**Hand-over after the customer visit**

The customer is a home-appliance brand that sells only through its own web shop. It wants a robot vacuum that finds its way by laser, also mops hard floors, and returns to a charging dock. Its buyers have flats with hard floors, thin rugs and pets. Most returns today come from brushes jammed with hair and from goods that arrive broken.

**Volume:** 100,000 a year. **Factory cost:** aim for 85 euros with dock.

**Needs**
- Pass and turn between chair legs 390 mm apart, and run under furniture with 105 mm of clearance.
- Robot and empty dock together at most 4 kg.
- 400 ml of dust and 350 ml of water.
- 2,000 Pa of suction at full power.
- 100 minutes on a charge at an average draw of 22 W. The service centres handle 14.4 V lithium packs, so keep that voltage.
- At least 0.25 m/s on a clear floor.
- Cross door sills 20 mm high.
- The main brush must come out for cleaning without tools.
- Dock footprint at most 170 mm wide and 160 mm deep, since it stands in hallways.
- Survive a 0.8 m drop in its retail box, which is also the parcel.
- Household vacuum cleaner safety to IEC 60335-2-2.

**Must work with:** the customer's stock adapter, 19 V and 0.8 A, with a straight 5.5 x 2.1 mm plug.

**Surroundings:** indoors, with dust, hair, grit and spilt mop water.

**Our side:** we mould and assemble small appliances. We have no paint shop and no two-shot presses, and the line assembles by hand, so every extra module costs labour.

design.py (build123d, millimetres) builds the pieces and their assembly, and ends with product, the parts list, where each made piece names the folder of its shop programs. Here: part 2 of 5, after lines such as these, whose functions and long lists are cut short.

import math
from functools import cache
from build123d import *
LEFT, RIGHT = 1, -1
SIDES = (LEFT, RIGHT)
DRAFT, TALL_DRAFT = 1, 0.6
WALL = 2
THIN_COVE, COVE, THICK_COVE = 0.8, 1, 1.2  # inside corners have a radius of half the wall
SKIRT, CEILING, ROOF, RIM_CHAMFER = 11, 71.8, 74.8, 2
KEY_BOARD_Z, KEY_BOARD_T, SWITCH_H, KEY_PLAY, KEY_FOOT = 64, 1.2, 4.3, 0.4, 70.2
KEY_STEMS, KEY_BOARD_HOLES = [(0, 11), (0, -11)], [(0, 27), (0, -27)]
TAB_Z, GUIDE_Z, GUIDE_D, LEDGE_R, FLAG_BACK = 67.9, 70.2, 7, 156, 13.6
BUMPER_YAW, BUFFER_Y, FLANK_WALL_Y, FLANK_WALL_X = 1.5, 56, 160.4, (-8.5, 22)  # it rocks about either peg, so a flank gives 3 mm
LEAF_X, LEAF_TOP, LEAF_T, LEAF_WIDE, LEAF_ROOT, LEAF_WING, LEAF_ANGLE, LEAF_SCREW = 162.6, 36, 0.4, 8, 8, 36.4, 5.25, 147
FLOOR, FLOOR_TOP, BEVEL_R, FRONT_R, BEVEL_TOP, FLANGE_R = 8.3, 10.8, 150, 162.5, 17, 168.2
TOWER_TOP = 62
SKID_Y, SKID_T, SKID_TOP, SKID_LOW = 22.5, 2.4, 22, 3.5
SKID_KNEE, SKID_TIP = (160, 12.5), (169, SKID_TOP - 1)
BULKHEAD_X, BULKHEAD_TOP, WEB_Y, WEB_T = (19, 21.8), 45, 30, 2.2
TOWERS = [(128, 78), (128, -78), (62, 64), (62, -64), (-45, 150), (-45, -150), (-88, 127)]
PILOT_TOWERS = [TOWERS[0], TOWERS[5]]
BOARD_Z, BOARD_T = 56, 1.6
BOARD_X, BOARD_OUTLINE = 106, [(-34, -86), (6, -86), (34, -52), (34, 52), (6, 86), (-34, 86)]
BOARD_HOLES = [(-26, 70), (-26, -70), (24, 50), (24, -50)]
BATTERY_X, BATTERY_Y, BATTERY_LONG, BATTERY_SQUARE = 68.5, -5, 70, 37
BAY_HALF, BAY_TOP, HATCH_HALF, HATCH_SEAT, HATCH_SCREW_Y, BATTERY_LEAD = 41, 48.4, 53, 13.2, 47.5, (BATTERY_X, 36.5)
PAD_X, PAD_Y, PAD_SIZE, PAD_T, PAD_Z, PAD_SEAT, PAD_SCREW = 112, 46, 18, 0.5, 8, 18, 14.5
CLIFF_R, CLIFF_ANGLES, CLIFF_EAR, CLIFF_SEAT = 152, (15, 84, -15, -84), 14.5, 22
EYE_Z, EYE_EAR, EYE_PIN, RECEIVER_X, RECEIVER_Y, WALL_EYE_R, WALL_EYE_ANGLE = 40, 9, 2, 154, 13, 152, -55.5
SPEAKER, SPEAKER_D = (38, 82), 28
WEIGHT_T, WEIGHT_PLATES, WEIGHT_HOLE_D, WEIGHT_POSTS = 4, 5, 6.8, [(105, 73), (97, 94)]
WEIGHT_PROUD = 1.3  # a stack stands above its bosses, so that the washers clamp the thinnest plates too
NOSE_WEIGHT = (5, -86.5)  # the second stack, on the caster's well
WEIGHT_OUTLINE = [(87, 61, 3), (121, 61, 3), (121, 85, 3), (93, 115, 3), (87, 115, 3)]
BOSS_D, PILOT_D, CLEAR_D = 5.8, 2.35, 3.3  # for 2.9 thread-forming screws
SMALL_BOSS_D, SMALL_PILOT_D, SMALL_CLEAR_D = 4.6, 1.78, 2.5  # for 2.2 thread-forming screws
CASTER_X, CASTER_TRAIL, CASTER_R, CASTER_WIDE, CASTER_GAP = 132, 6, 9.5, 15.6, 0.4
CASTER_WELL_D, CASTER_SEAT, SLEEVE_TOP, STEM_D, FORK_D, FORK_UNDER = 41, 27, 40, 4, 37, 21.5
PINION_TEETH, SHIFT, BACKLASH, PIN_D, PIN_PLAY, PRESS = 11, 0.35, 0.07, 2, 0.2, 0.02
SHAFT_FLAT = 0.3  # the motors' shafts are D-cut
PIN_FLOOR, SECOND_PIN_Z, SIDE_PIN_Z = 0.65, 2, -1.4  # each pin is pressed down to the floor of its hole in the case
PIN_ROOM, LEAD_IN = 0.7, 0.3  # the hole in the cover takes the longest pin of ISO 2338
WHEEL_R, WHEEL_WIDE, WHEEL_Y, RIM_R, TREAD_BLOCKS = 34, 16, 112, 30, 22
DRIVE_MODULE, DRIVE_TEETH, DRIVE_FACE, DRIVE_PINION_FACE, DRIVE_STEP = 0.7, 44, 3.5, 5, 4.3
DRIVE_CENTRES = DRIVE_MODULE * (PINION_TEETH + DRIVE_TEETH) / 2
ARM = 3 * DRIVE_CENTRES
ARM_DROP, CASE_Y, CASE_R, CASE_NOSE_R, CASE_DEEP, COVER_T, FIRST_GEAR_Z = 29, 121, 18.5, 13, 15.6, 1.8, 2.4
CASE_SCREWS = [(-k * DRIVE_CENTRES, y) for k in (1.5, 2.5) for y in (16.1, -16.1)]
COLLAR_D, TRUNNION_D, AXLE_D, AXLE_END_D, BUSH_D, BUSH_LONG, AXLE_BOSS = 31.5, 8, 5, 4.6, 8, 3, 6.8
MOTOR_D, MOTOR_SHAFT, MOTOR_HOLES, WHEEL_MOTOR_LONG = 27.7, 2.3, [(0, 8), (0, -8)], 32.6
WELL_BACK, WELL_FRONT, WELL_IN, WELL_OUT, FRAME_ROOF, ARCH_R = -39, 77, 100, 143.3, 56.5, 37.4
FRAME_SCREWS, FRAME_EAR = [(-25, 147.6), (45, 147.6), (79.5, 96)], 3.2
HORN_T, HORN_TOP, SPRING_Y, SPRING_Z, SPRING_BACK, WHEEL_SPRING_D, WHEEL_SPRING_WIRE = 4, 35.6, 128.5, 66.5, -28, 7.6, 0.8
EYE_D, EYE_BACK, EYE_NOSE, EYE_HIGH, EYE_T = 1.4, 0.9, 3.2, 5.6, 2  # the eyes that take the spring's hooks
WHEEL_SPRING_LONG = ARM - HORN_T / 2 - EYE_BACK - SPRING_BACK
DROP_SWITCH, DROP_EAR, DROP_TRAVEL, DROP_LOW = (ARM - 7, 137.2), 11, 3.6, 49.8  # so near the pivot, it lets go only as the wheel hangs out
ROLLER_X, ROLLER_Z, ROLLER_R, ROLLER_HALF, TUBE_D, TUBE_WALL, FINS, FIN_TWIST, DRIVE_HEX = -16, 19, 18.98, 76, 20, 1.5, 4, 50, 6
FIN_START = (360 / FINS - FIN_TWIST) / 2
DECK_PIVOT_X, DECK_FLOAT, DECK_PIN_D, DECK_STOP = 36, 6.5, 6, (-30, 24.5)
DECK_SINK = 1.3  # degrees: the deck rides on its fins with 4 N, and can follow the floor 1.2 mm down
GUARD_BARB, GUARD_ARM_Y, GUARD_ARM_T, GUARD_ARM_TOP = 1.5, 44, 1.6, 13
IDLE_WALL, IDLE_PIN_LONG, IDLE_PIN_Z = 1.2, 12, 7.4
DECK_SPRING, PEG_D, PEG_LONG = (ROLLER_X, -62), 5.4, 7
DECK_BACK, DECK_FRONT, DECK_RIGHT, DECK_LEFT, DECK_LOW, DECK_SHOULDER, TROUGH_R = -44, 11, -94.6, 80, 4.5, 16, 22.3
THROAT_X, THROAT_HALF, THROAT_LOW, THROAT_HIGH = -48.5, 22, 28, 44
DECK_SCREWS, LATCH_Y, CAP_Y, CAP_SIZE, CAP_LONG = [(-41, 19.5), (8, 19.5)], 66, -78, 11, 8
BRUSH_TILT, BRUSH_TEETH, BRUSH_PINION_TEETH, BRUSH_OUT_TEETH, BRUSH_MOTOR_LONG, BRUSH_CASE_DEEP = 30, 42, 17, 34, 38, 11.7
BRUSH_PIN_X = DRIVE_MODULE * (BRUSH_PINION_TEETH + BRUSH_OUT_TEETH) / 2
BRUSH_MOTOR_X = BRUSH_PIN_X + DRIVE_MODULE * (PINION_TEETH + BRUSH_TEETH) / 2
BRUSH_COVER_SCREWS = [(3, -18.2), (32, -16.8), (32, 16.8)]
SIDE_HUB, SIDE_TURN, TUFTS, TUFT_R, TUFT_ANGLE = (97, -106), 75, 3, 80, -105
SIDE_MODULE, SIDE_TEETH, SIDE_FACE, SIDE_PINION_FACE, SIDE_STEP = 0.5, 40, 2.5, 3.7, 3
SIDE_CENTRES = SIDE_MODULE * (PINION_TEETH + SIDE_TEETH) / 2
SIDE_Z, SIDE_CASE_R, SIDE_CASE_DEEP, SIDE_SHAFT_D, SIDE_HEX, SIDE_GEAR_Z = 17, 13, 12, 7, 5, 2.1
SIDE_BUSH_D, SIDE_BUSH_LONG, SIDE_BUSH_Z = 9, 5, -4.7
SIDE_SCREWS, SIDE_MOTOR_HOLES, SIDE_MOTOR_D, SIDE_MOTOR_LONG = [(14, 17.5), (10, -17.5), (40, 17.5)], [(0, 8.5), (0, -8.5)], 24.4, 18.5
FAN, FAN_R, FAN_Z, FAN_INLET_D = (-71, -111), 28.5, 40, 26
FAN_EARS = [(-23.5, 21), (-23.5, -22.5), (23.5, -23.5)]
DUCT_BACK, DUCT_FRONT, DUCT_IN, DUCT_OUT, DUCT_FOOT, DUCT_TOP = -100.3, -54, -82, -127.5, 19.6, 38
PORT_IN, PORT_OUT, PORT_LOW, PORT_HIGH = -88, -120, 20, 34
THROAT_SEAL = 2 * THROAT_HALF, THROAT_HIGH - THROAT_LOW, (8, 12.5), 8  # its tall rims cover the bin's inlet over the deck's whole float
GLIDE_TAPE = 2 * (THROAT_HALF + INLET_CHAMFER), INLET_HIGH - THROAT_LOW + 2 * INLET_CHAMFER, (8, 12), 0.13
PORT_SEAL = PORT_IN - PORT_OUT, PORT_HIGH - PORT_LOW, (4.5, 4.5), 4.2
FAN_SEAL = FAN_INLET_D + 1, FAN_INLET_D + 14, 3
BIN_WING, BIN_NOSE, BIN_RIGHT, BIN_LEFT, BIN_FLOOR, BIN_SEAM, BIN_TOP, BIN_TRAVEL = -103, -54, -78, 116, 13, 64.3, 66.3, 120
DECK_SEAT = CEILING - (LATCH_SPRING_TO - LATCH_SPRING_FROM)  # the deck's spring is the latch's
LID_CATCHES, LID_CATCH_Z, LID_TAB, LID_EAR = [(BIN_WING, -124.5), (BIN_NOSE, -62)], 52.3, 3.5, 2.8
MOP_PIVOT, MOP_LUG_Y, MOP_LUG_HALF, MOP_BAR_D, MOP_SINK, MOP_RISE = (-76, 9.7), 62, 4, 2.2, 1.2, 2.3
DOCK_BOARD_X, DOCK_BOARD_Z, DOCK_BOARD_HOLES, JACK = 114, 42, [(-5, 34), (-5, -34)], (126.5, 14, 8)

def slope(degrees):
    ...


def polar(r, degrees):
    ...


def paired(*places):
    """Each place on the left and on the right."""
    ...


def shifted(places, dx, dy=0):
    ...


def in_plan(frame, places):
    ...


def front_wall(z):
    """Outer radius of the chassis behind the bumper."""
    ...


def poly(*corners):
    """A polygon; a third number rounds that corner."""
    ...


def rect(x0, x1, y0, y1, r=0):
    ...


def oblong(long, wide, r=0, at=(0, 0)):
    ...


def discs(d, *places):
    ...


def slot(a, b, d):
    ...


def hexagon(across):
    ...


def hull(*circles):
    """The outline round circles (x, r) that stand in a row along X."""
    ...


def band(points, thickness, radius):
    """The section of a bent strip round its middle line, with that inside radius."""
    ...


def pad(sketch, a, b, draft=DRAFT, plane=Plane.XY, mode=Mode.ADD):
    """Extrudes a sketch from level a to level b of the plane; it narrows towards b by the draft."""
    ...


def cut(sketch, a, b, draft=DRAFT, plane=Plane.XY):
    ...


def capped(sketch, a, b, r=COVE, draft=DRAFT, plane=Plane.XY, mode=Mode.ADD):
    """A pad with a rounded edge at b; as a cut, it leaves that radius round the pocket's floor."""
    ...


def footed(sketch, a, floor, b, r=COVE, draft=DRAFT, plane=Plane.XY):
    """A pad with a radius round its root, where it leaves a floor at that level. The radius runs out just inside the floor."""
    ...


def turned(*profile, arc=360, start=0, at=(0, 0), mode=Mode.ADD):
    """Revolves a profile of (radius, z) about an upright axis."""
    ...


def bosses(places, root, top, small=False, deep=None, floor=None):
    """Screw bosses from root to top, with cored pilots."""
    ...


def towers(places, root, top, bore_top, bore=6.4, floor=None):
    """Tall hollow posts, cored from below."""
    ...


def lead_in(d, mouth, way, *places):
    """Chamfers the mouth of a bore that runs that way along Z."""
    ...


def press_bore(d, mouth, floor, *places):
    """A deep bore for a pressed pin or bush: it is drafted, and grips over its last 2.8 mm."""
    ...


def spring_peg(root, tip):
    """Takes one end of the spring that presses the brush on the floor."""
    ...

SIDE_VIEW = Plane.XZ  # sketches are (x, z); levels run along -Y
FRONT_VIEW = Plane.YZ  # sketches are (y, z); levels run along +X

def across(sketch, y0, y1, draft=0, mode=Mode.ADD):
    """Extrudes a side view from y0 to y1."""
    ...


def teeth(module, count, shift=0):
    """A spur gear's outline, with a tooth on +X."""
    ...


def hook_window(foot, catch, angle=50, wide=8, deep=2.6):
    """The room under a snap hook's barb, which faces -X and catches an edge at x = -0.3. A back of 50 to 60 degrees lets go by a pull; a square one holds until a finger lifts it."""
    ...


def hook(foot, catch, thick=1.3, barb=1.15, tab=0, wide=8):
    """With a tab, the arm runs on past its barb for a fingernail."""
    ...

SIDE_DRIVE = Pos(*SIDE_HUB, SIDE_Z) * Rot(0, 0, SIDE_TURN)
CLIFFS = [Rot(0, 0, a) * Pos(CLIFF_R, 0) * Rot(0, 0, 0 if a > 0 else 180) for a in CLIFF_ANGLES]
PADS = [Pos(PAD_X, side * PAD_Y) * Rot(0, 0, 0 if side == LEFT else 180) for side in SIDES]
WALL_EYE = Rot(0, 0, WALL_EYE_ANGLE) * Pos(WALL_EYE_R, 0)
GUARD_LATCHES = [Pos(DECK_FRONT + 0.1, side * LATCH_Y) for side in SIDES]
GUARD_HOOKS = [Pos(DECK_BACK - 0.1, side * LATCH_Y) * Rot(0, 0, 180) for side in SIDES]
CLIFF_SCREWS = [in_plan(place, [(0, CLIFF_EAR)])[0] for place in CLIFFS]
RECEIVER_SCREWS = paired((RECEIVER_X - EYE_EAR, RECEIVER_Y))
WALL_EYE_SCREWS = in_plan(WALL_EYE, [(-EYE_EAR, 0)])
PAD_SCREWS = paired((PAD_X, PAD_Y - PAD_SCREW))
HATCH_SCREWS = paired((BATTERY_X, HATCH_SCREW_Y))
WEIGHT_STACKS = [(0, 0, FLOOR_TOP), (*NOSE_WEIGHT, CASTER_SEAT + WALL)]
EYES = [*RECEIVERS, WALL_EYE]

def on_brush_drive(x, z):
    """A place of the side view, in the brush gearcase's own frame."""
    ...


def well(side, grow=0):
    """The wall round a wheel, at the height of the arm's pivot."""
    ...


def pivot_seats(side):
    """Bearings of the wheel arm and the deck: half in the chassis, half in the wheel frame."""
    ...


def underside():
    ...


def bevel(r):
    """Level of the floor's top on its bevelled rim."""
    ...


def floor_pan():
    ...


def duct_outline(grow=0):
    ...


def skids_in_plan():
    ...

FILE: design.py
def make_chassis():
    with BuildPart() as chassis:
        root = FLOOR + 1
        # front wall, which carries the bumper's ledge, with notches for the sensors
        toe, knee = FRONT_R - 5, FRONT_R - 3.1
        turned((toe, FLOOR), (front_wall(FLOOR), FLOOR), (front_wall(GUIDE_Z), GUIDE_Z), (FRONT_R - 2.55, GUIDE_Z), (knee, bevel(knee) - 0.02, WALL), (toe, bevel(toe) - 0.02))
        back, ahead = FLANK_WALL_X
        for side in SIDES:
            pad(rect(back - 2.5, ahead, side * (FLANK_WALL_Y - 2.5), side * (FLANK_WALL_Y + 1.1)), FLOOR, GUIDE_Z, TALL_DRAFT)
        cut(rect(-190, -26, -190, 190), GUIDE_Z + 1, FLOOR - 1)
        cut(rect(150, 170, -24, 24), GUIDE_Z + 1, LEAF_TOP - 2)
        cut(WALL_EYE * oblong(30, 19), GUIDE_Z + 1, EYE_Z - 1)
        cut(rect(back, 170, -170, 170), GUIDE_Z, TAB_Z - 0.1, 0)
        # floor with its bevelled rim; a flange closes the rear housing
        add(floor_pan())
        turned((FRONT_R - 1.5, FLOOR), (FLANGE_R, FLOOR), (FLANGE_R, BEVEL_TOP + WALL), (FRONT_R - 1.5, BEVEL_TOP + WALL), arc=168, start=96)
        for side in SIDES:  # the wall runs straight where the bumper's ends swing in
            cut(rect(back, ahead + 4, side * FLANK_WALL_Y, side * 170), TAB_Z - 0.1, FLOOR - 1, TALL_DRAFT)
        # walls of the bin's bay
        front, wing, left, right = BIN_NOSE + 0.05, BIN_WING + 0.7, BIN_LEFT + 0.3, BIN_RIGHT - 0.3
        footed(poly((front, 36), (front + 2.6, 36), (front + 2.6, left + 2.6, 4), (wing + 2.6, left + 2.6, 1.5), (wing + 2.6, 130), (wing, 130), (wing, left), (front, left, 1.5)), root, FLOOR_TOP, BIN_TOP, THICK_COVE, TALL_DRAFT)
        footed(poly((front, -36), (front + 2.6, -36), (front + 2.6, right - 2.6), (wing, right - 2.6), (wing, right), (front, right, 1.5)), root, FLOOR_TOP, BIN_TOP, THICK_COVE, TALL_DRAFT)
        cut(oblong(10, 16, at=LID_CATCHES[1]), BIN_TOP, LID_CATCH_Z - LID_TAB - 6)  # room for the hook of the bin's lid
        # the floor under the bin has a slot for each lug of the mop
        edge, lug, way = BIN_WING + 0.5, MOP_PIVOT[0] + 5.5, MOP_LUG_HALF + 3.2
        rear = [(-121, MOP_LUG_Y - way - 12), (-115, MOP_LUG_Y - way), (lug, MOP_LUG_Y - way, 3), (lug, MOP_LUG_Y + way, 3), (edge, MOP_LUG_Y + way), (edge, 190), (-190, 190)]
        cut(poly(*rear, *[(x, -y, *r) for x, y, *r in rear[::-1]]), 20, FLOOR - 1)
        cut(rect(-190, BIN_WING + 0.5, -190, 190), 20, FLOOR_TOP)
        cut(poly((edge - 1, BIN_LEFT - 13), (edge + 11.5, BIN_LEFT + 0.3), (edge - 1, BIN_LEFT + 0.3)), 20, FLOOR - 1)  # the tank's corner reaches into the bevel
        for y, end in ((-74, edge + 1), (-40, -119), (40, -119), (BIN_LEFT - 17, edge + 1)):  # runners that carry the bin
            pad(rect(end, BIN_NOSE - 2, y - 1, y + 1), FLOOR_TOP, SKIRT, 0)
        # wheel wells, and the plinth of the fan duct
        for side in SIDES:
            footed(well(side, 0.4), root, FLOOR_TOP, WHEEL_R, THICK_COVE)
            pad(Rot(0, 0, side * 63.5) * rect(158, 161, -9, 9), root, WHEEL_R - 1)
        footed(rect(DUCT_BACK - 0.15, DUCT_FRONT + 0.15, right - 2, DUCT_OUT - 0.15), root, FLOOR_TOP, DUCT_FOOT)
        with BuildPart(mode=Mode.SUBTRACT):
            capped(duct_outline(-WALL), DUCT_FOOT, FLOOR_TOP, 0.8)
            add(floor_pan(), mode=Mode.SUBTRACT)
        for y in (-66, 66):  # floor ribs
            pad(rect(18, 56, y - 0.8, y + 0.8), root, FLOOR_TOP + 5)
        # bulkhead ahead of the brush; three webs tie it to the battery bay
        (near, far), bay, lean = BULKHEAD_X, BATTERY_X - BATTERY_SQUARE / 2 - 3, (BULKHEAD_TOP - root) * slope(TALL_DRAFT)
        web = [(far, WEB_Y + WEB_T / 2, 1.5), (bay, WEB_Y + WEB_T / 2, 1.5), (bay, 36), (bay + 2, 36)]
        footed(poly((near, -86), (near, 36), (far, 36), *web, *[(x, -y, *r) for x, y, *r in web[::-1]], (far, -86)), root, FLOOR_TOP, BULKHEAD_TOP, THICK_COVE, TALL_DRAFT)
        for side in SIDES:
            capped(rect(far - lean, bay + lean, side * (WEB_T / 2 - lean), side * (WEB_Y - WEB_T / 2 + lean), 1.9), BULKHEAD_TOP, FLOOR_TOP, THICK_COVE, TALL_DRAFT, mode=Mode.SUBTRACT)
            footed(rect(79, 81, side * BAY_HALF, side * 67), root, FLOOR_TOP, 30, draft=TALL_DRAFT)
            footed(rect(BATTERY_X + 19.8, CASTER_X - 15, side * 11, side * 13), root, FLOOR_TOP, CASTER_SEAT, draft=TALL_DRAFT)
        # battery bay, with the seat of its cover
        footed(oblong(50.6, 2 * HATCH_HALF + 4.6, 5, (BATTERY_X, 0)), root, FLOOR_TOP, HATCH_SEAT + WALL)
        footed(oblong(BATTERY_SQUARE + 6, 2 * BAY_HALF + 4, 4, (BATTERY_X, 0)), root, HATCH_SEAT + WALL, BAY_TOP + WALL, draft=TALL_DRAFT)
        capped(oblong(46.6, 2 * HATCH_HALF + 0.6, 3, (BATTERY_X, 0)), FLOOR, HATCH_SEAT, mode=Mode.SUBTRACT)
        cut(oblong(48.6, 12, 0.8, (BATTERY_X, 0)), FLOOR, FLOOR + 1.8)  # a fingernail lifts the cover here; the notch also clears the scar of its gate
        capped(oblong(BATTERY_SQUARE + 2, 2 * BAY_HALF, 2, (BATTERY_X, 0)), HATCH_SEAT, BAY_TOP, mode=Mode.SUBTRACT)
        end = BATTERY_Y + BATTERY_LONG / 2
        for way in SIDES:  # two short ribs stop the pack, and leave the plug free for two fingers
            pad(rect(BATTERY_X + way * 15, BATTERY_X + way * 20, end + 0.3, end + 2.1), BAY_TOP, BAY_TOP - 18)
        cut(oblong(16, 6, 1, BATTERY_LEAD), BAY_TOP, BAY_TOP + WALL, 0)
        pad(discs(BOSS_D + 0.3, *HATCH_SCREWS), HATCH_SEAT, HATCH_SEAT + 10.5)
        cut(discs(PILOT_D, *HATCH_SCREWS), HATCH_SEAT, HATCH_SEAT + 8.7, TALL_DRAFT)
        for place in EYES:  # a rib under each sensor, with the pin that aims it
            pad(place * rect(-EYE_EAR, 1.5 - EYE_PIN, -1.35, 1.35), root, EYE_Z, TALL_DRAFT)
            pad(place * discs(1.85, (-EYE_PIN, 0)), EYE_Z, EYE_Z + 2, 2)
        # caster well and sleeve
        footed(discs(CASTER_WELL_D + 4, (CASTER_X, 0)), root, FLOOR_TOP, CASTER_SEAT + WALL)
        footed(discs(8.6, (CASTER_X, 0)), CASTER_SEAT, CASTER_SEAT + WALL, SLEEVE_TOP)
        capped(discs(CASTER_WELL_D, (CASTER_X, 0)), FLOOR, CASTER_SEAT, mode=Mode.SUBTRACT)
        cut(discs(STEM_D + 0.2, (CASTER_X, 0)), CASTER_SEAT, SLEEVE_TOP, 0)
        # posts and bosses
        towers(TOWERS, FLOOR, TOWER_TOP, TOWER_TOP - WALL, floor=FLOOR_TOP)
        cut(discs(CLEAR_D, *TOWERS), TOWER_TOP - WALL, TOWER_TOP, 0)
        pad(discs(9.7, *PILOT_TOWERS), TOWER_TOP, TOWER_TOP + 2.5)  # two funnels place the housing
        cut(discs(7.9, *PILOT_TOWERS), TOWER_TOP + 2.5, TOWER_TOP, 19)
        board = shifted(BOARD_HOLES, BOARD_X)
        towers(board, FLOOR, BOARD_Z - 9, BOARD_Z - 11, 3.6, floor=FLOOR_TOP)
        bosses(board, BOARD_Z - 9, BOARD_Z)
        for x, y in paired(*FRAME_SCREWS[:2]):
            pad(oblong(3.6, 4, at=(x, math.copysign(WELL_OUT + 1, y))), root, WHEEL_R)
        bosses(paired(*FRAME_SCREWS), root, WHEEL_R, deep=19, floor=FLOOR_TOP)
        bosses(in_plan(SIDE_DRIVE, SIDE_SCREWS), root, SIDE_Z + SIDE_CASE_DEEP - WALL, deep=13, floor=FLOOR_TOP)
        bosses(shifted(FAN_EARS, *FAN), root, DUCT_TOP - WALL, deep=17, floor=FLOOR_TOP)
        towers(shifted(WEIGHT_POSTS, *NOSE_WEIGHT), FLOOR, CASTER_SEAT + WALL, CASTER_SEAT, 4.6, floor=FLOOR_TOP)
        for dx, dy, seat in WEIGHT_STACKS:
            bosses(shifted(WEIGHT_POSTS, dx, dy), seat, seat + WEIGHT_PLATES * WEIGHT_T - WEIGHT_PROUD)
        bosses(CLIFF_SCREWS, root, CLIFF_SEAT, small=True, deep=7)
        bosses(PAD_SCREWS, FLOOR_TOP, PAD_SEAT, small=True)
        bosses(RECEIVER_SCREWS, CASTER_SEAT + WALL, EYE_Z, small=True)
        towers(WALL_EYE_SCREWS, FLOOR, EYE_Z - 7, EYE_Z - 9, 3)
        pad(oblong(3, 4.4, at=(WELL_FRONT + 0.5, WALL_EYE_SCREWS[0][1])), root, EYE_Z - 7)  # a web ties it to the wheel's well
        bosses(WALL_EYE_SCREWS, EYE_Z - 7, EYE_Z, small=True)
        bosses([(LEAF_SCREW, 0)], CASTER_SEAT + WALL, LEAF_TOP, small=True)
        pad(discs(SPEAKER_D + 3.4, SPEAKER), root, FLOOR_TOP + 3, 0)
        cut(discs(SPEAKER_D + 0.3, SPEAKER), FLOOR_TOP + 3, FLOOR_TOP, 0)
        add(underside(), mode=Mode.SUBTRACT)
        with BuildPart():  # two skids lift the caster onto a threshold
            for edge in (SKID_LOW, SKID_TOP):
                pad(skids_in_plan(), BEVEL_TOP, edge, TALL_DRAFT)
            across(poly((118, root), (118, FLOOR), (126, SKID_LOW), (140, SKID_LOW, 6), SKID_KNEE, SKID_TIP, (SKID_TIP[0], SKID_TOP), (SKID_KNEE[0], SKID_TOP), (SKID_KNEE[0], BEVEL_TOP), (148, root)), -30, 30, mode=Mode.INTERSECT)
        # openings in the floor
        for side in SIDES:
            cut(well(side, -WALL), WHEEL_R, FLOOR - 1)
            pivot_seats(side)
        cut(rect(DECK_STOP[0] - 4.5, DECK_STOP[0] + 3.5, -WELL_IN + 2, -WELL_IN - 4), WHEEL_R, DECK_STOP[1] - 2 - (DECK_PIVOT_X - DECK_STOP[0]) * slope(DECK_SINK))
        cut(poly((-51, -97), (15.6, -97), (15.6, 97), (-51, 97), (-51, 35), (-53.6, 32), (-53.6, -32), (-51, -35)), FLOOR_TOP + WALL, FLOOR, 0)
        cut(discs(13.6, SIDE_HUB), BEVEL_TOP, FLOOR)
        for place in CLIFFS:
            cut(place * oblong(8.8, 20.8, 1), BEVEL_TOP + 1, FLOOR)
        for place in PADS:
            cut(place * oblong(PAD_SIZE + 0.6, PAD_SIZE + 1.1), FLOOR_TOP, FLOOR, 0)
        cut(discs(2, SPEAKER, *shifted([polar(7, a) for a in range(0, 360, 45)], *SPEAKER)), FLOOR_TOP, FLOOR, 0)
    return chassis.part


def make_battery_cover():
    with BuildPart() as cover:
        screws = paired((0, HATCH_SCREW_Y))
        capped(oblong(46, 2 * HATCH_HALF, 3), FLOOR, HATCH_SEAT)
        cut(oblong(42, 2 * HATCH_HALF - 4, 1), HATCH_SEAT, FLOOR_TOP)
        pad(discs(10, *screws), FLOOR_TOP, HATCH_SEAT, 0)
        cut(discs(6.6, *screws), FLOOR, HATCH_SEAT - 1.8, 0)
        cut(discs(CLEAR_D, *screws), FLOOR, HATCH_SEAT, 0)
    return cover.part


PAD_PROFILE = [(y, z + PAD_T / 2) for y, z in ((-PAD_SCREW - 4.5, PAD_SEAT), (-PAD_SIZE / 2, PAD_SEAT), (-PAD_SIZE / 2, PAD_Z), (PAD_SIZE / 2, PAD_Z), (PAD_SIZE / 2, FLOOR_TOP + 0.3), (PAD_SIZE / 2 + 4, FLOOR_TOP + 0.3))]


def make_charging_pad():
    with BuildPart() as contact:
        pad(band(PAD_PROFILE, PAD_T, PAD_T), -PAD_SIZE / 2, PAD_SIZE / 2, 0, FRONT_VIEW)
        cut(discs(SMALL_CLEAR_D, (0, -PAD_SCREW)), PAD_SEAT - 1, PAD_SEAT + 1, 0)
    return contact.part


def make_weight():
    """Two stacks keep the centre of mass ahead of the axle: 16 mm when dry, 3 mm with the tank full, when the mop's springs carry the tail."""
    with BuildPart() as plate:
        pad(poly(*WEIGHT_OUTLINE), 0, WEIGHT_T, 0)
        cut(discs(WEIGHT_HOLE_D, *WEIGHT_POSTS), 0, WEIGHT_T, 0)
    return plate.part


def make_duct():
    with BuildPart() as duct:
        under, ears = DUCT_TOP - WALL, shifted(FAN_EARS, *FAN)
        pad(duct_outline(0.15), under, DUCT_FOOT, TALL_DRAFT)
        cut(duct_outline(-WALL), DUCT_FOOT, under, TALL_DRAFT)
        cut(rect(DUCT_BACK - 2, DUCT_BACK + 2.4, PORT_IN, PORT_OUT), DUCT_FOOT, PORT_HIGH)
        cut(discs(BOSS_D + 1.6, *ears[1:]), DUCT_FOOT, under)
        pad(duct_outline(0.15), under, DUCT_TOP, 0)
        pad(discs(FAN_INLET_D + 17, FAN), under, DUCT_TOP, 0)
        for ear in ears[1:]:
            pad(slot(FAN, ear, 8), under, DUCT_TOP, 0)
        cut(discs(FAN_INLET_D, FAN), under, DUCT_TOP, 0)
        cut(discs(CLEAR_D, *ears), under, DUCT_TOP, 0)
    return duct.part


def seal_frame(long, wide, rims, thick):
    with BuildPart() as seal:
        pad(oblong(long + 2 * rims[0], wide + 2 * rims[1], 3), 0, thick, 0)
        cut(oblong(long, wide, 2), 0, thick, 0)
    return seal.part


def make_throat_seal():
    return seal_frame(*THROAT_SEAL)


def make_glide_tape():
    """Self-adhesive, slip-coated film round the bin's inlet: the throat seal slides on it as the deck floats."""
    return seal_frame(*GLIDE_TAPE)


def make_port_seal():
    return seal_frame(*PORT_SEAL)


def make_fan_seal():
    bore, d, thick = FAN_SEAL
    with BuildPart() as seal:
        pad(discs(d), 0, thick, 0)
        cut(discs(bore), 0, thick, 0)
    return seal.part


def board(outline, holes, hole_d, thick):
    with BuildPart() as plate:
        pad(poly(*outline), 0, thick, 0)
        cut(discs(hole_d, *holes), 0, thick, 0)
    return plate.part


KEY_BOARD_OUTLINE = [(-12, -31.5), (12, -31.5), (12, 31.5), (-12, 31.5)]
DOCK_BOARD_OUTLINE = [(-14, -42), (14, -42), (14, 42), (-14, 42)]


def make_main_board():
    return board(BOARD_OUTLINE, BOARD_HOLES, 3.2, BOARD_T)


def make_key_board():
    return board(KEY_BOARD_OUTLINE, KEY_BOARD_HOLES, 2.7, KEY_BOARD_T)


def make_dock_board():
    return board(DOCK_BOARD_OUTLINE, DOCK_BOARD_HOLES, 3.2, BOARD_T)


# Caster

def make_caster_fork():
    with BuildPart() as fork:
        top, axle = FORK_UNDER + WALL, (-CASTER_TRAIL, CASTER_R)
        pad(discs(FORK_D), top, 14)
        capped(discs(FORK_D - 4.2), 14, FORK_UNDER, mode=Mode.SUBTRACT)
        for side in SIDES:
            y = side * (CASTER_WIDE / 2 + CASTER_GAP)
            footed(rect(-CASTER_TRAIL - 5, 3, y, y + side * 2.9, 1), FORK_UNDER, FORK_UNDER, CASTER_R - 4)
        footed(discs(9), top, top, CASTER_SEAT)
        cut(discs(STEM_D - 0.06), FORK_UNDER, CASTER_SEAT, 0)
        across(discs(2.94, axle), -12, 12, mode=Mode.SUBTRACT)
    return fork.part


def make_caster_roller():
    with BuildPart() as roller:
        half = CASTER_WIDE / 2
        with BuildSketch(Plane.XZ):
            with BuildLine():
                tread = ThreePointArc((CASTER_R - 1.3, -half), (CASTER_R, 0), (CASTER_R - 1.3, half))
                Polyline(tread @ 1, (6.6, half), (6.4, 1), (3.4, 1), (3.2, half), (1.9, half), (1.6, half - 0.3), (1.6, 0.3 - half), (1.9, -half), (3.2, -half), (3.4, -1), (6.4, -1), (6.6, -half), tread @ 0)
            make_face()
        revolve(axis=Axis.Z)
    return roller.part


CLIP_Z, CLIP_BORE, CLIP_GROOVE = SLEEVE_TOP + 0.2, 3.2, 0.65
STEM_PROFILE = [(0, FORK_UNDER - 1.4), (3.2, FORK_UNDER - 1.4), (3.5, FORK_UNDER - 1.1), (3.5, FORK_UNDER), (STEM_D / 2, FORK_UNDER), (STEM_D / 2, CLIP_Z + 2.1), (STEM_D / 2 - 0.4, CLIP_Z + 2.5), (0, CLIP_Z + 2.5)]


def make_caster_stem():
    with BuildPart() as stem:
        turned(*STEM_PROFILE)
        turned((CLIP_BORE / 2, CLIP_Z), (3, CLIP_Z), (3, CLIP_Z + CLIP_GROOVE), (CLIP_BORE / 2, CLIP_Z + CLIP_GROOVE), mode=Mode.SUBTRACT)  # groove for DIN 6799 3.2
    return stem.part


# Gears

def motor_pinion(module, face, shaft):
    with BuildPart() as pinion:
        pad(teeth(module, PINION_TEETH, SHIFT), 0, face, 0)
        cut(discs(shaft - 2.5 * PRESS) - rect(shaft / 2 - SHAFT_FLAT, shaft, -shaft, shaft), 0, face, 0)
        cut(discs(shaft + 0.4), 0, 0.3, 39)
    return pinion.part


def step_gear(module, count, face, pinion_count, pinion_face, pinion_shift=SHIFT):
    """A wheel and the next stage's pinion in one, running on a pin."""
    with BuildPart() as gear:
        pad(teeth(module, count, -SHIFT), 0, face, 0)
        pad(teeth(module, pinion_count, pinion_shift), face, face + pinion_face, 0)
        rim = module * (count / 2 - 5)
        turned((3, 0), (rim, 0), (rim - 0.2, face - 1.8), (3.2, face - 1.8), mode=Mode.SUBTRACT)
        cut(discs(PIN_D + PIN_PLAY), 0, face + pinion_face, 0)
    return gear.part


def make_motor_pinion():
    return motor_pinion(DRIVE_MODULE, DRIVE_STEP, MOTOR_SHAFT)


def make_side_pinion():
    return motor_pinion(SIDE_MODULE, 3.2, 2)


def make_wheel_step_gear():
    return step_gear(DRIVE_MODULE, DRIVE_TEETH, DRIVE_FACE, PINION_TEETH, DRIVE_PINION_FACE)


def make_brush_step_gear():
    return step_gear(DRIVE_MODULE, BRUSH_TEETH, DRIVE_FACE, BRUSH_PINION_TEETH, DRIVE_PINION_FACE, 0)


def make_side_step_gear():
    return step_gear(SIDE_MODULE, SIDE_TEETH, SIDE_FACE, PINION_TEETH, SIDE_PINION_FACE)


def make_axle_gear():
    with BuildPart() as gear:
        pad(teeth(DRIVE_MODULE, DRIVE_TEETH, -SHIFT), 0, DRIVE_STEP, 0)
        for z, way in ((0, 1), (DRIVE_STEP, -1)):
            turned((5, z), (12, z), (11.8, z + way), (5.2, z + way), mode=Mode.SUBTRACT)
        cut(discs(AXLE_D - 0.08), 0, DRIVE_STEP, 0)
        cut(discs(AXLE_D + 0.6), 0, 0.4, 41)
    return gear.part


def make_roller_gear():
    with BuildPart() as gear:
        low, high = FIRST_GEAR_Z, FIRST_GEAR_Z + 4.2
        pad(teeth(DRIVE_MODULE, BRUSH_OUT_TEETH), low, high, 0)
        turned((6.4, low), (9.4, low), (9.2, low + 2), (6.6, low + 2), mode=Mode.SUBTRACT)
        turned((0, -1.8), (4.6, -1.8), (4.92, -1.5), (4.92, low), (0, low))
        turned((0, high), (2, high), (1.9, BRUSH_CASE_DEEP - 0.2), (1.4, BRUSH_CASE_DEEP - 0.2), (1.4, BRUSH_CASE_DEEP + 1.4), (1.1, BRUSH_CASE_DEEP + 1.7), (0, BRUSH_CASE_DEEP + 1.7))
        cut(hexagon(DRIVE_HEX + 0.35), -1.8, 3.8)
    return gear.part


def make_side_shaft_gear():
    with BuildPart() as gear:
        top, shoulder, tip = SIDE_GEAR_Z + 2.9, -5, -10.6
        pad(teeth(SIDE_MODULE, SIDE_TEETH, -SHIFT), SIDE_GEAR_Z, top, 0)
        turned((4.6, top), (7.6, top), (7.4, top - 1.4), (4.8, top - 1.4), mode=Mode.SUBTRACT)
        pad(discs(SIDE_SHAFT_D - 0.08), SIDE_GEAR_Z, shoulder, 0)
        pad(hexagon(SIDE_HEX), shoulder, tip)
        cut(discs(3.4), top, shoulder + 1.6)
        cut(discs(SMALL_PILOT_D), tip, shoulder + 0.4, TALL_DRAFT)
    return gear.part


# Wheel modules

def case_outline(grow=0):
    return hull((-ARM, CASE_R + grow), (-DRIVE_CENTRES, CASE_R + grow), (0, CASE_NOSE_R + grow))


GEAR_PINS, GEAR_PIN_Z, GEAR_PIN_LONG, SHORT_PIN_LONG = [(-DRIVE_CENTRES, 0), (-2 * DRIVE_CENTRES, 0)], (PIN_FLOOR, SECOND_PIN_Z), 16, 14


def spring_eye(x, y, way):
    """A tongue with a hole at x, y; it points into the spring's end."""
    root, nose = x - way * (EYE_BACK + 1), x + way * EYE_NOSE
    return poly((root, y - EYE_HIGH / 2), (nose, y - EYE_HIGH / 2, 2), (nose, y + EYE_HIGH / 2, 2), (root, y + EYE_HIGH / 2)) - discs(EYE_D, (x, y))


@cache
def make_right_gearcase():
    """The gearcase is the suspension arm: it swings on the collar round its motor."""
    with BuildPart() as case:
        journal = WELL_IN + WALL + 0.4 - CASE_Y
        pad(case_outline(), 0, CASE_DEEP, TALL_DRAFT)
        pad(poly((-12, 13), (9, 7), (HORN_T / 2, 19.5), (HORN_T / 2, HORN_TOP), (-HORN_T / 2, HORN_TOP), (-HORN_T / 2, 19.8)), 0, 12, TALL_DRAFT)  # horn, on two legs
        cut(poly((-5.2, 15.2), (3.4, 13.1), (0.6, 18.1), (-1.2, 18)), 12, WALL, TALL_DRAFT)
        eye_y, eye_z = SPRING_Z - WHEEL_R, SPRING_Y - CASE_Y
        pad(rect(-HORN_T / 2, 0, eye_y - EYE_HIGH / 2, eye_y + EYE_HIGH / 2), 0, eye_z, 0)
        pad(spring_eye(-HORN_T / 2 - EYE_BACK, eye_y, -1), eye_z - EYE_T / 2, eye_z + EYE_T / 2, 0)
        pad(discs(COLLAR_D + 1.5), 0, WALL, 0)
        capped(case_outline(-1.7), CASE_DEEP, WALL, THIN_COVE, TALL_DRAFT, mode=Mode.SUBTRACT)
        pad(discs(SMALL_BOSS_D - 0.1, *CASE_SCREWS), WALL, CASE_DEEP, 0.7)
        cut(discs(SMALL_PILOT_D, *CASE_SCREWS), CASE_DEEP, WALL + 2, TALL_DRAFT)
        pad(discs(5, GEAR_PINS[1]), WALL, FIRST_GEAR_Z + DRIVE_STEP - 0.2)
        pad(discs(5, GEAR_PINS[0]), WALL, FIRST_GEAR_Z - 0.2, 0)
        turned((13, 0.02), (13, 0.5), (COLLAR_D / 2 + 0.75, 0.5), (COLLAR_D / 2 + 0.75, 0), (COLLAR_D / 2 + 0.55, journal), (COLLAR_D / 2, journal), (COLLAR_D / 2, journal - 2.8), (14.3, journal - 2.8), (14, 0.02, THIN_COVE))
        footed(discs(BUSH_D + 4, (-ARM, 0)), 0, 0, -AXLE_BOSS, THIN_COVE)
        cut(discs(BUSH_D - 0.06, (-ARM, 0)), -AXLE_BOSS, BUSH_LONG - AXLE_BOSS, 0)
        cut(discs(AXLE_D + 0.8, (-ARM, 0)), BUSH_LONG - AXLE_BOSS, WALL)
        lead_in(BUSH_D, -AXLE_BOSS, 1, (-ARM, 0))
        for k, (pin, floor) in enumerate(zip(GEAR_PINS, GEAR_PIN_Z)):
            cut(discs(PIN_D - PRESS, pin), floor, CASE_DEEP, 0)
            lead_in(PIN_D, FIRST_GEAR_Z + k * DRIVE_STEP - 0.2, -1, pin)
        cut(discs(10.2), 0, WALL, 0)
        cut(discs(2.8, *MOTOR_HOLES), 0, WALL, 0)
    return case.part


def make_left_gearcase():
    with BuildPart() as case:
        add(make_right_gearcase())
        mirror(about=Plane.XZ, mode=Mode.REPLACE)
    return case.part


def make_gearcase_cover():
    with BuildPart() as cover:
        top, shoulder = CASE_DEEP + COVER_T, WELL_OUT - WALL - 0.4 - CASE_Y
        pad(case_outline(-0.15), CASE_DEEP, top, 0)
        pad(discs(BUSH_D + 3.6, (-ARM, 0)), top, CASE_DEEP + BUSH_LONG + 0.9, 0)
        pad(discs(TRUNNION_D + 3), top, shoulder, 0)
        pad(discs(TRUNNION_D), shoulder, shoulder + 2.6, 0)
        pinion_top = FIRST_GEAR_Z + DRIVE_STEP + 0.4
        pad(discs(TRUNNION_D - 0.6), CASE_DEEP, pinion_top)  # keeps the pinion on its shaft
        cut(discs(TRUNNION_D - 3.4), pinion_top, shoulder + 1)
        thrust = FIRST_GEAR_Z + DRIVE_FACE + DRIVE_PINION_FACE + 0.2
        pad(discs(5, GEAR_PINS[0]), CASE_DEEP, thrust)
        for pin, floor, mouth in zip(GEAR_PINS, GEAR_PIN_Z, (thrust, CASE_DEEP)):
            end = floor + GEAR_PIN_LONG + PIN_ROOM
            pad(discs(5, pin), top, end + 0.9, 0)
            cut(discs(PIN_D - PRESS, pin), 0, end, 0)
            lead_in(PIN_D, mouth, 1, pin)
        cut(discs(BUSH_D - 0.06, (-ARM, 0)), CASE_DEEP, CASE_DEEP + BUSH_LONG, 0)
        lead_in(BUSH_D, CASE_DEEP, 1, (-ARM, 0))
        cut(discs(AXLE_D + 0.8, (-ARM, 0)), CASE_DEEP, top + 3, 0)
        cut(discs(SMALL_CLEAR_D, *CASE_SCREWS), CASE_DEEP, top, 0)
    return cover.part


AXLE_LOW, AXLE_HIGH, AXLE_GEAR_Z = WHEEL_Y - WHEEL_WIDE / 2 - CASE_Y, CASE_DEEP + BUSH_LONG, FIRST_GEAR_Z + 2 * DRIVE_STEP
AXLE_PROFILE = [(0, AXLE_LOW), (AXLE_END_D / 2 - 0.4, AXLE_LOW), (AXLE_END_D / 2, AXLE_LOW + 0.5), (AXLE_END_D / 2, -AXLE_BOSS - 0.4), (AXLE_D / 2 - 0.015, -AXLE_BOSS), (AXLE_D / 2 - 0.015, WALL + 0.2),
                (4, WALL + 0.2), (4, WALL + 1.7), (3, WALL + 1.7), (3, AXLE_GEAR_Z), (AXLE_D / 2 - 0.015, AXLE_GEAR_Z), (AXLE_D / 2 - 0.015, AXLE_HIGH - 0.4), (AXLE_D / 2 - 0.4, AXLE_HIGH), (0, AXLE_HIGH)]


def make_axle():
    """The gear is pressed down to the shoulder."""
    with BuildPart() as axle:
        turned(*AXLE_PROFILE)
    return axle.part


def rim_section(inner):
    half = WHEEL_WIDE / 2
    return [(inner, -half), (RIM_R - 0.15, -half), (RIM_R, -1.2), (RIM_R + 0.9, -1), (RIM_R + 0.9, 1), (RIM_R, 1.2), (RIM_R - 0.15, half), (inner, half)]


def make_wheel():
    with BuildPart() as wheel:
        half, hub = WHEEL_WIDE / 2, CASE_Y - WHEEL_Y - AXLE_BOSS - 0.4
        turned(*rim_section(RIM_R - 2), (RIM_R - 2.2, 1, COVE), (4.6, 1, COVE / 2), (4.5, hub), (0, hub), (0, -half), (4.4, -half), (4.6, -1, COVE), (RIM_R - 2.2, -1, COVE))
        for k in range(6):
            pad(Rot(0, 0, 60 * k) * rect(4, RIM_R - 1.5, -0.7, 0.7), -1, 1 - half)
        cut(discs(AXLE_END_D - 2.5 * PRESS), -half, hub, 0)
        cut(discs(AXLE_END_D + 0.6), hub, hub - 0.4, 41)
    return wheel.part


def make_tyre():
    with BuildPart() as tyre:
        half = WHEEL_WIDE / 2
        turned((0, -half), (WHEEL_R - 0.8, -half), (WHEEL_R, 0.8 - half), (WHEEL_R, half - 0.8), (WHEEL_R - 0.8, half), (0, half))
        turned(*rim_section(0), mode=Mode.SUBTRACT)
        for way in SIDES:  # two staggered rows of tread blocks
            grooves = [Rot(0, 0, 360 * (k + way / 4) / TREAD_BLOCKS) * rect(WHEEL_R - 1.6, WHEEL_R + 1, -1.7, 1.7) for k in range(TREAD_BLOCKS)]
            cut(Sketch([groove.face() for groove in grooves]), way * half, way * 0.5)
    return tyre.part


def frame_body(inset=0):
    """The right wheel frame's hood and arch."""
    with BuildPart() as body:
        across(discs(2 * (ARCH_R - 0.9 * inset), (0, WHEEL_R)), -WELL_IN + 5, -WELL_OUT)
        pad(rect(-50, 50, -WELL_IN - inset, -CASE_Y - 2.6 + inset), WHEEL_R, 75, mode=Mode.INTERSECT)
        fillet(body.edges().filter_by(GeomType.ELLIPSE), COVE + WALL - inset)
        capped(well(RIGHT, -inset), WHEEL_R, FRAME_ROOF - inset, COVE + WALL - inset)
        if not inset:
            fillet(body.edges().filter_by(Axis.X).filter_by_position(Axis.Y, -CASE_Y - 3, -CASE_Y).sort_by(Axis.Z)[-1], COVE)
    return body.part


@cache
def make_right_frame():
    with BuildPart() as frame:
        add(frame_body())
        ears = [(x, -y) for x, y in FRAME_SCREWS]
        for (x, y), inward in zip(ears, ((0, 5), (0, 5), (-5, -6))):
            pad(slot((x, y), (x + inward[0], y + inward[1]), 7.6), WHEEL_R, WHEEL_R + FRAME_EAR, 0.5)
        pad(rect(SPRING_BACK - EYE_BACK - 4.4, SPRING_BACK - EYE_BACK, -SPRING_Y - 2.5, -SPRING_Y + 2.5), FRAME_ROOF, SPRING_Z + 3.5, TALL_DRAFT)  # post for the spring's hook
        across(spring_eye(SPRING_BACK, SPRING_Z, 1), -SPRING_Y - EYE_T / 2, -SPRING_Y + EYE_T / 2)
        bosses([(DROP_SWITCH[0] - DROP_EAR, -DROP_SWITCH[1])], FRAME_ROOF, FRAME_ROOF + 6.5, small=True)
        add(frame_body(WALL), mode=Mode.SUBTRACT)
        pivot_seats(RIGHT)
        # the ends of the horn's slot stop the arm
        stop = ARM - (FRAME_ROOF - WHEEL_R) * slope(ARM_DROP) - HORN_T / 2 / math.cos(math.radians(ARM_DROP))
        cut(rect(stop, ARM + HORN_T / 2, -CASE_Y + 0.8, -CASE_Y - 12.8), FRAME_ROOF - WALL, FRAME_ROOF, 0)
        cut(discs(3.6, (DROP_SWITCH[0], -DROP_SWITCH[1])), FRAME_ROOF - WALL, FRAME_ROOF, 0)
        cut(discs(CLEAR_D, *ears), WHEEL_R, WHEEL_R + FRAME_EAR, 0)
    return frame.part


def make_left_frame():
    with BuildPart() as frame:
        add(make_right_frame())
        mirror(about=Plane.XZ, mode=Mode.REPLACE)
    return frame.part


def coil(d, wire, long):
    with BuildPart() as spring:
        pad(discs(d), 0, long, 0)
        cut(discs(d - 2 * wire), 0, long, 0)
    return spring.part


def make_wheel_spring():
    return coil(WHEEL_SPRING_D, WHEEL_SPRING_WIRE, WHEEL_SPRING_LONG)

# Brush deck

def trough(right, left, inset=0):
    """Tray and trough between two ends; with an inset, the room inside them."""
    r = TROUGH_R - 0.9 * inset
    with BuildPart() as body:
        with BuildSketch(SIDE_VIEW) as section:
            shoulder, edge, root = DECK_SHOULDER - inset, THICK_COVE if inset else 0, COVE + 0.8 * inset  # the guard's hooks catch on the shoulder's square edge
            add(poly((DECK_BACK + inset, DECK_LOW), (DECK_FRONT - inset, DECK_LOW), (DECK_FRONT - inset - 0.2, shoulder, edge), (ROLLER_X + r + 0.1, shoulder, root), (ROLLER_X + r, ROLLER_Z),
                     (ROLLER_X - r, ROLLER_Z), (ROLLER_X - r - 0.1, shoulder, root), (DECK_BACK + inset + 0.2, shoulder, edge)))
            with BuildLine():
                Line((arch := ThreePointArc((ROLLER_X - r, ROLLER_Z), (ROLLER_X, ROLLER_Z + r), (ROLLER_X + r, ROLLER_Z))) @ 1, arch @ 0)
            make_face()
        extrude(section.sketch.moved(Pos(0, left, 0)), left - right, dir=(0, -1, 0))
        if inset:
            pad(rect(-60, 30, right, left), DECK_LOW, 55, TALL_DRAFT, mode=Mode.INTERSECT)
            ends = body.faces().sort_by(Axis.Y)
            fillet([edge for edge in ends[0].edges() + ends[-1].edges() if edge.center().Z > DECK_LOW + 1], COVE)
    return body.part


def deck_body(inset=0):
    """Tray, trough and throat; with an inset, the room inside them."""
    r = TROUGH_R - 0.9 * inset
    with BuildPart() as throat:
        pad(poly((THROAT_X + inset, -30 + inset), (-30, -52 + inset), (-12, -52 + inset), (-12, 52 - inset), (-30, 52 - inset), (THROAT_X + inset, 30 - inset)), DECK_LOW, 55, TALL_DRAFT)
        across(poly((-55, 0), (-55, 50.5 - inset), (-43, 50.5 - inset), (-16, 40.5 - inset), (-16, 0)), -60, 60, mode=Mode.INTERSECT)
        if inset:
            fillet([edge for edge in throat.edges() if edge.center().Z > ROLLER_Z + r and abs(edge.center().Y) > 1 or edge.center().Z > 45 and edge.center().X < -45], COVE)
    with BuildPart() as body:
        add(trough(DECK_RIGHT + 1.3 * inset, DECK_LEFT - inset, inset))
        add(throat.part)
    return body.part


def arm_face():
    """All that lies outside the drafted inner face of the deck's arm."""
    with BuildPart() as outside:
        pad(rect(-200, 200, -200, DECK_RIGHT + 2.6), -20, 80, TALL_DRAFT)
    return outside.part.moved(Pos(0, 0.3, 0))


def make_deck():
    with BuildPart() as deck:
        pivot = (DECK_PIVOT_X, WHEEL_R)
        across(poly((0, DECK_SHOULDER), (DECK_PIVOT_X + 6, WHEEL_R - 5, 4), (DECK_PIVOT_X + 6, WHEEL_R + 6, 4), (ROLLER_X, WHEEL_R + 6)), DECK_RIGHT, DECK_RIGHT + 4)
        add(arm_face(), mode=Mode.INTERSECT)
        add(deck_body())
        for x, z in DECK_SCREWS:
            pad(rect(x - 2.8, x + 2.8, DECK_LEFT - 10, DECK_LEFT + 1), DECK_SHOULDER - 1, z + 3)
        cut(rect(-60, 30, DECK_LEFT, DECK_LEFT + 2), 0, 50, 0)
        half, top = THROAT_HALF + THROAT_SEAL[2][0], THROAT_HIGH + THROAT_SEAL[2][1]
        pad(rect(THROAT_X + (49 - DECK_LOW) * slope(TALL_DRAFT), THROAT_X + 2.4, -half, half), 49, top - 1, TALL_DRAFT)  # backs the seal's upper rim
        fillet(deck.edges().filter_by(Axis.Y).sort_by_distance((THROAT_X + 2.4, 0, 50.5))[0], COVE)
        pad(discs(9, DECK_SPRING), DECK_SEAT - 2, DECK_SEAT)
        spring_peg(DECK_SEAT, DECK_SEAT + PEG_LONG)
        add(deck_body(WALL), mode=Mode.SUBTRACT)
        with BuildPart():  # cradle of the idle cap
            across(discs(2 * TROUGH_R - 2, (ROLLER_X, ROLLER_Z)), DECK_RIGHT, CAP_Y)
            end = CAP_Y - CAP_LONG
            pad(rect(-45, 15, end - 1.5, end + 3.7), DECK_SHOULDER - 1, 42, 0, mode=Mode.INTERSECT)
            across(discs(CAP_SIZE + 0.3, (ROLLER_X, ROLLER_Z)), DECK_RIGHT, CAP_Y, mode=Mode.SUBTRACT)
            cut(oblong(CAP_SIZE + 0.45, 20, at=(ROLLER_X, end)), DECK_SHOULDER - 1.1, ROLLER_Z)
            add([trough(DECK_RIGHT, end + 0.3, WALL), trough(end + 1.9, CAP_Y, WALL)], mode=Mode.SUBTRACT)
        across(discs(9, pivot), DECK_RIGHT, 0.4 - WELL_IN, DRAFT)
        across(discs(DECK_PIN_D, pivot), 0.4 - WELL_IN, -WELL_IN - 2.4)
        across(discs(3.2, pivot), -WELL_IN - 2.4, DECK_RIGHT, DRAFT, Mode.SUBTRACT)
        across(discs(4.15, DECK_STOP), DECK_RIGHT, -WELL_IN - 2.4, 0.7)
        across(discs(17.2, (ROLLER_X, ROLLER_Z)), DECK_LEFT, DECK_LEFT - 2.6, mode=Mode.SUBTRACT)
        across(discs(PILOT_D, *DECK_SCREWS), DECK_LEFT, DECK_LEFT - 8.4, TALL_DRAFT, Mode.SUBTRACT)
        cut(rect(-THROAT_HALF, THROAT_HALF, THROAT_LOW, THROAT_HIGH, 2), THROAT_X - 1, THROAT_X + 3, 0, FRONT_VIEW)
    return deck.part


def guard_scoop(inset=0):
    """The ramp that leads the dirt up to the throat."""
    with BuildPart() as scoop:
        pad(rect(THROAT_X + 2.5 + inset, -30, -THROAT_HALF - 2 + inset, THROAT_HALF + 2 - inset), DECK_LOW - WALL, 30)
        across(poly((-50, 0), (-50, THROAT_LOW - 1 - inset), (-43 - 0.6 * inset, THROAT_LOW - 1 - inset), (-37.5 - inset, 13), (-32 - 1.2 * inset, DECK_LOW), (-32 - 1.2 * inset, 0)), -30, 30, mode=Mode.INTERSECT)
    return scoop.part


def guard_windows():
    return [place * hook_window(DECK_LOW - WALL, DECK_SHOULDER + 0.05, angle) for places, angle in ((GUARD_LATCHES, 88), (GUARD_HOOKS, 60)) for place in places]


def make_guard():
    """Two square-backed latches hold its front. A fingertip in each notch pushes them open, and the guard levers off its rear hooks."""
    with BuildPart() as guard:
        low = DECK_LOW - WALL
        pad(poly((DECK_BACK - 2.4, DECK_RIGHT, 2), (DECK_FRONT + 3, DECK_RIGHT, 2), (DECK_FRONT + 3, DECK_LEFT - 0.2, 2), (DECK_BACK - 2.4, DECK_LEFT - 0.2, 2),
                 (DECK_BACK - 2.4, 33), (THROAT_X, 30), (THROAT_X, -30), (DECK_BACK - 2.4, -33)), low, DECK_LOW, 0)
        add(guard_scoop())
        add(guard_scoop(1.6), mode=Mode.SUBTRACT)
        cut(oblong(29, 2 * ROLLER_HALF + 3, 2, (ROLLER_X, 0)), low, DECK_LOW, 0)
        end = CAP_Y - CAP_LONG
        pad(rect(ROLLER_X - 4, ROLLER_X + 4, end + 3.6, end + 5.8), DECK_LOW, ROLLER_Z - CAP_SIZE / 2 - 0.1)  # carries the idle cap
        pad(rect(ROLLER_X - 5, ROLLER_X + 5, end - 2.6, end - 0.1), DECK_LOW, ROLLER_Z + 2, TALL_DRAFT)  # and keeps the roller in its socket
        for y in (DECK_RIGHT + 2.9, DECK_LEFT - 4.1):  # lips that place the guard in the deck
            for x in (DECK_BACK + 2.3, DECK_FRONT - 8.3):
                pad(rect(x, x + 6, y, y + 1.8, 0.6), DECK_LOW, DECK_LOW + 2.5, 5)
        x = DECK_FRONT + 0.1
        for side in SIDES:
            cut(rect(x - GUARD_BARB - 0.4, x + 5, side * GUARD_ARM_Y, side * (LATCH_Y + 5.5)), low, DECK_LOW, 0)
            cut(rect(x - 9, x, side * (LATCH_Y - 8), side * (LATCH_Y + 5.5), 1), low, DECK_LOW, 0)
            pad(rect(x, x + GUARD_ARM_T, side * (GUARD_ARM_Y - 8), side * LATCH_Y), low, GUARD_ARM_TOP, TALL_DRAFT)
        add([place * hook(low, DECK_SHOULDER + 0.05, GUARD_ARM_T, GUARD_BARB) for place in GUARD_LATCHES + GUARD_HOOKS])
        add(guard_windows(), mode=Mode.SUBTRACT)
    return guard.part


SCRAPER_SECTION = [(-34, 2.5), (-30.5, 2.5), (-30.5, 4.5), (-31.9, 4.5), (-31.9, 5.3), (-29.7, 5.3), (-29.5, 2), (-30.6, 0), (-31.5, 0), (-31.2, 1.5), (-34, 1.5)]
SCRAPER_HALF = ROLLER_HALF - 0.6


def make_scraper():
    """Wraps the rear edge of the guard's opening, so that the floor's drag pushes it further on."""
    with BuildPart() as scraper:
        across(poly(*SCRAPER_SECTION), -SCRAPER_HALF, SCRAPER_HALF)
    return scraper.part


def brush_case_outline(grow=0):
    return hull((0, 15.3 + grow), (BRUSH_PIN_X, 17.8 + grow), (BRUSH_MOTOR_X, 13.2 + grow))


def make_brush_gearcase():
    """Glass-filled nylon, since the motor's face runs hot on carpet."""
    with BuildPart() as case:
        pivot, screws = on_brush_drive(DECK_PIVOT_X, WHEEL_R), [on_brush_drive(*place) for place in DECK_SCREWS]
        shoulder = WELL_IN - 0.4 - DECK_LEFT
        pad(brush_case_outline(), 0, BRUSH_CASE_DEEP, TALL_DRAFT)
        pad(slot((BRUSH_MOTOR_X, 0), pivot, 13), 0, WALL + 0.6, 0)
        pad(slot((0, 0), screws[0], 9), 0, WALL, 0)
        pad(discs(SMALL_BOSS_D + 0.8, *BRUSH_COVER_SCREWS), 0, BRUSH_CASE_DEEP)
        capped(brush_case_outline(-1.7), BRUSH_CASE_DEEP, WALL, THIN_COVE, TALL_DRAFT, mode=Mode.SUBTRACT)
        cut(discs(SMALL_PILOT_D, *BRUSH_COVER_SCREWS), BRUSH_CASE_DEEP, WALL, TALL_DRAFT)
        footed(discs(9, pivot), WALL, WALL + 0.6, shoulder, THIN_COVE)
        pad(discs(DECK_PIN_D, pivot), shoulder, shoulder + 2.8, 0)
        cut(discs(4.6, pivot), 0, shoulder - 1.4)
        pad(discs(17), 0, -WALL, 0)
        pad(discs(5, (BRUSH_PIN_X, 0)), WALL, FIRST_GEAR_Z - 0.2, 0)
        cut(discs(12.94), -WALL, BUSH_LONG - WALL, 0)
        cut(discs(10.8), -WALL, WALL, 0)
        lead_in(13, -WALL, 1)
        cut(discs(PIN_D - PRESS, (BRUSH_PIN_X, 0)), PIN_FLOOR, FIRST_GEAR_Z, 0)
        lead_in(PIN_D, FIRST_GEAR_Z - 0.2, -1, (BRUSH_PIN_X, 0))
        cut(discs(10.2, (BRUSH_MOTOR_X, 0)), 0, WALL, 0)
        cut(discs(2.8, *shifted(MOTOR_HOLES, BRUSH_MOTOR_X)), 0, WALL, 0)
        cut(discs(CLEAR_D, *screws), 0, WALL, 0)
    return case.part


def make_brush_cover():
    with BuildPart() as cover:
        top = BRUSH_CASE_DEEP + COVER_T
        pad(brush_case_outline(-0.1), BRUSH_CASE_DEEP, top, 0)
        pad(discs(SMALL_BOSS_D + 1, *BRUSH_COVER_SCREWS), BRUSH_CASE_DEEP, top, 0)
        thrust, end = FIRST_GEAR_Z + DRIVE_FACE + DRIVE_PINION_FACE + 0.2, PIN_FLOOR + SHORT_PIN_LONG + PIN_ROOM
        pad(discs(5, (BRUSH_PIN_X, 0)), thrust, end + 0.9, 0)
        cut(discs(PIN_D - PRESS, (BRUSH_PIN_X, 0)), 0, end, 0)
        lead_in(PIN_D, thrust, 1, (BRUSH_PIN_X, 0))
        cut(discs(3), 0, top, 0)
        cut(discs(6.6, (BRUSH_MOTOR_X, 0)), BRUSH_CASE_DEEP, BRUSH_CASE_DEEP + 0.4, 45)  # clears the scar of the pinion's gate
        cut(discs(SMALL_CLEAR_D, *BRUSH_COVER_SCREWS), 0, top, 0)
    return cover.part


def make_roller_tube():
    return coil(TUBE_D, TUBE_WALL, 2 * ROLLER_HALF)


def fin_section():
    with BuildSketch() as section:
        Circle(TUBE_D / 2 + 1.4)
        with PolarLocations(ROLLER_R - 4.5, FINS, FIN_START):
            Rectangle(9, 1.4)
        Circle(TUBE_D / 2, mode=Mode.SUBTRACT)
    return section.sketch


def chevron(section):
    """Twists a section both ways from the roller's middle."""
    with BuildPart() as solid:
        add(Solid.extrude_linear_with_rotation(section.face(), (0, 0, 0), (0, 0, ROLLER_HALF), FIN_TWIST))
        mirror(about=Plane.XY)
    return solid.part


def make_roller_sleeve():
    """Soft fins in a chevron, which sweep the dirt to the middle."""
    return chevron(fin_section())


def roller_plug():
    """A cup that is cemented into the tube, with a flange that keeps hair off the bearings."""
    bore = TUBE_D / 2 - TUBE_WALL
    turned((0, 1.5), (12, 1.5), (12, 0), (bore - 0.03, 0), (bore - 0.13, -7.5), (bore - 0.5, -8), (bore - 1.7, -8), (bore - 1.9, -0.4), (0, -0.4))


def make_drive_plug():
    with BuildPart() as plug:
        roller_plug()
        pad(hexagon(DRIVE_HEX + 0.1), 1.5, 7.2)
        chamfer(plug.edges().group_by(Axis.Z)[-1], 0.5)
        cut(discs(2.8), -0.4, 5.6)
    return plug.part


def make_idle_plug():
    with BuildPart() as plug:
        roller_plug()
        pad(discs(6.6), -0.4, IDLE_PIN_Z - IDLE_PIN_LONG - 1.5)
        cut(discs(3 - 1.5 * PRESS), 1.5, IDLE_PIN_Z - IDLE_PIN_LONG, 0)
        lead_in(3, 1.5, -1)
    return plug.part


def make_idle_cap():
    """The head of the idle pin keeps it on the roller."""
    with BuildPart() as cap:
        pad(discs(CAP_SIZE + 0.1), 0, CAP_LONG, 0.7)
        cut(discs(3.8), 0, IDLE_WALL, 0)
        cut(discs(5.94), IDLE_WALL, IDLE_WALL + 4, 0)
        cut(discs(6.8), CAP_LONG, IDLE_WALL + 4, 3)
        lead_in(5.9, IDLE_WALL + 4, -1)
    return cap.part


# Side brush and its drive

def side_case_outline(grow=0):
    return slot((0, 0), (3 * SIDE_CENTRES, 0), 2 * (SIDE_CASE_R + grow))


SIDE_PINS = [(2 * SIDE_CENTRES, 0), (SIDE_CENTRES, 0)]


def side_ears(low, high):
    for x, y in SIDE_SCREWS:
        pad(slot((x, y * 0.6), (x, y), 7.4), low, high, 0)
    cut(discs(CLEAR_D, *SIDE_SCREWS), low, high, 0)


def make_side_gearcase():
    with BuildPart() as case:
        pad(side_case_outline(), SIDE_CASE_DEEP, 0)
        side_ears(SIDE_CASE_DEEP - WALL, SIDE_CASE_DEEP)
        capped(side_case_outline(-1.8), SIDE_CASE_DEEP, COVER_T, THIN_COVE, mode=Mode.SUBTRACT)
        footed(discs(SIDE_BUSH_D + 3.6), 0, 0, SIDE_BUSH_Z, THIN_COVE)
        pad(discs(5, *SIDE_PINS), 0, SIDE_PIN_Z - 1.2)
        pad(discs(4.4, SIDE_PINS[0]), COVER_T, SIDE_GEAR_Z + SIDE_STEP - 0.2)
        press_bore(SIDE_BUSH_D - 0.06, SIDE_BUSH_Z, SIDE_BUSH_Z + SIDE_BUSH_LONG)
        cut(discs(SIDE_SHAFT_D + 0.7), SIDE_BUSH_Z, COVER_T, 0)
        for pin, mouth in zip(SIDE_PINS, (SIDE_GEAR_Z + SIDE_STEP - 0.2, COVER_T)):
            press_bore(PIN_D - PRESS, mouth, SIDE_PIN_Z, pin)
    return case.part
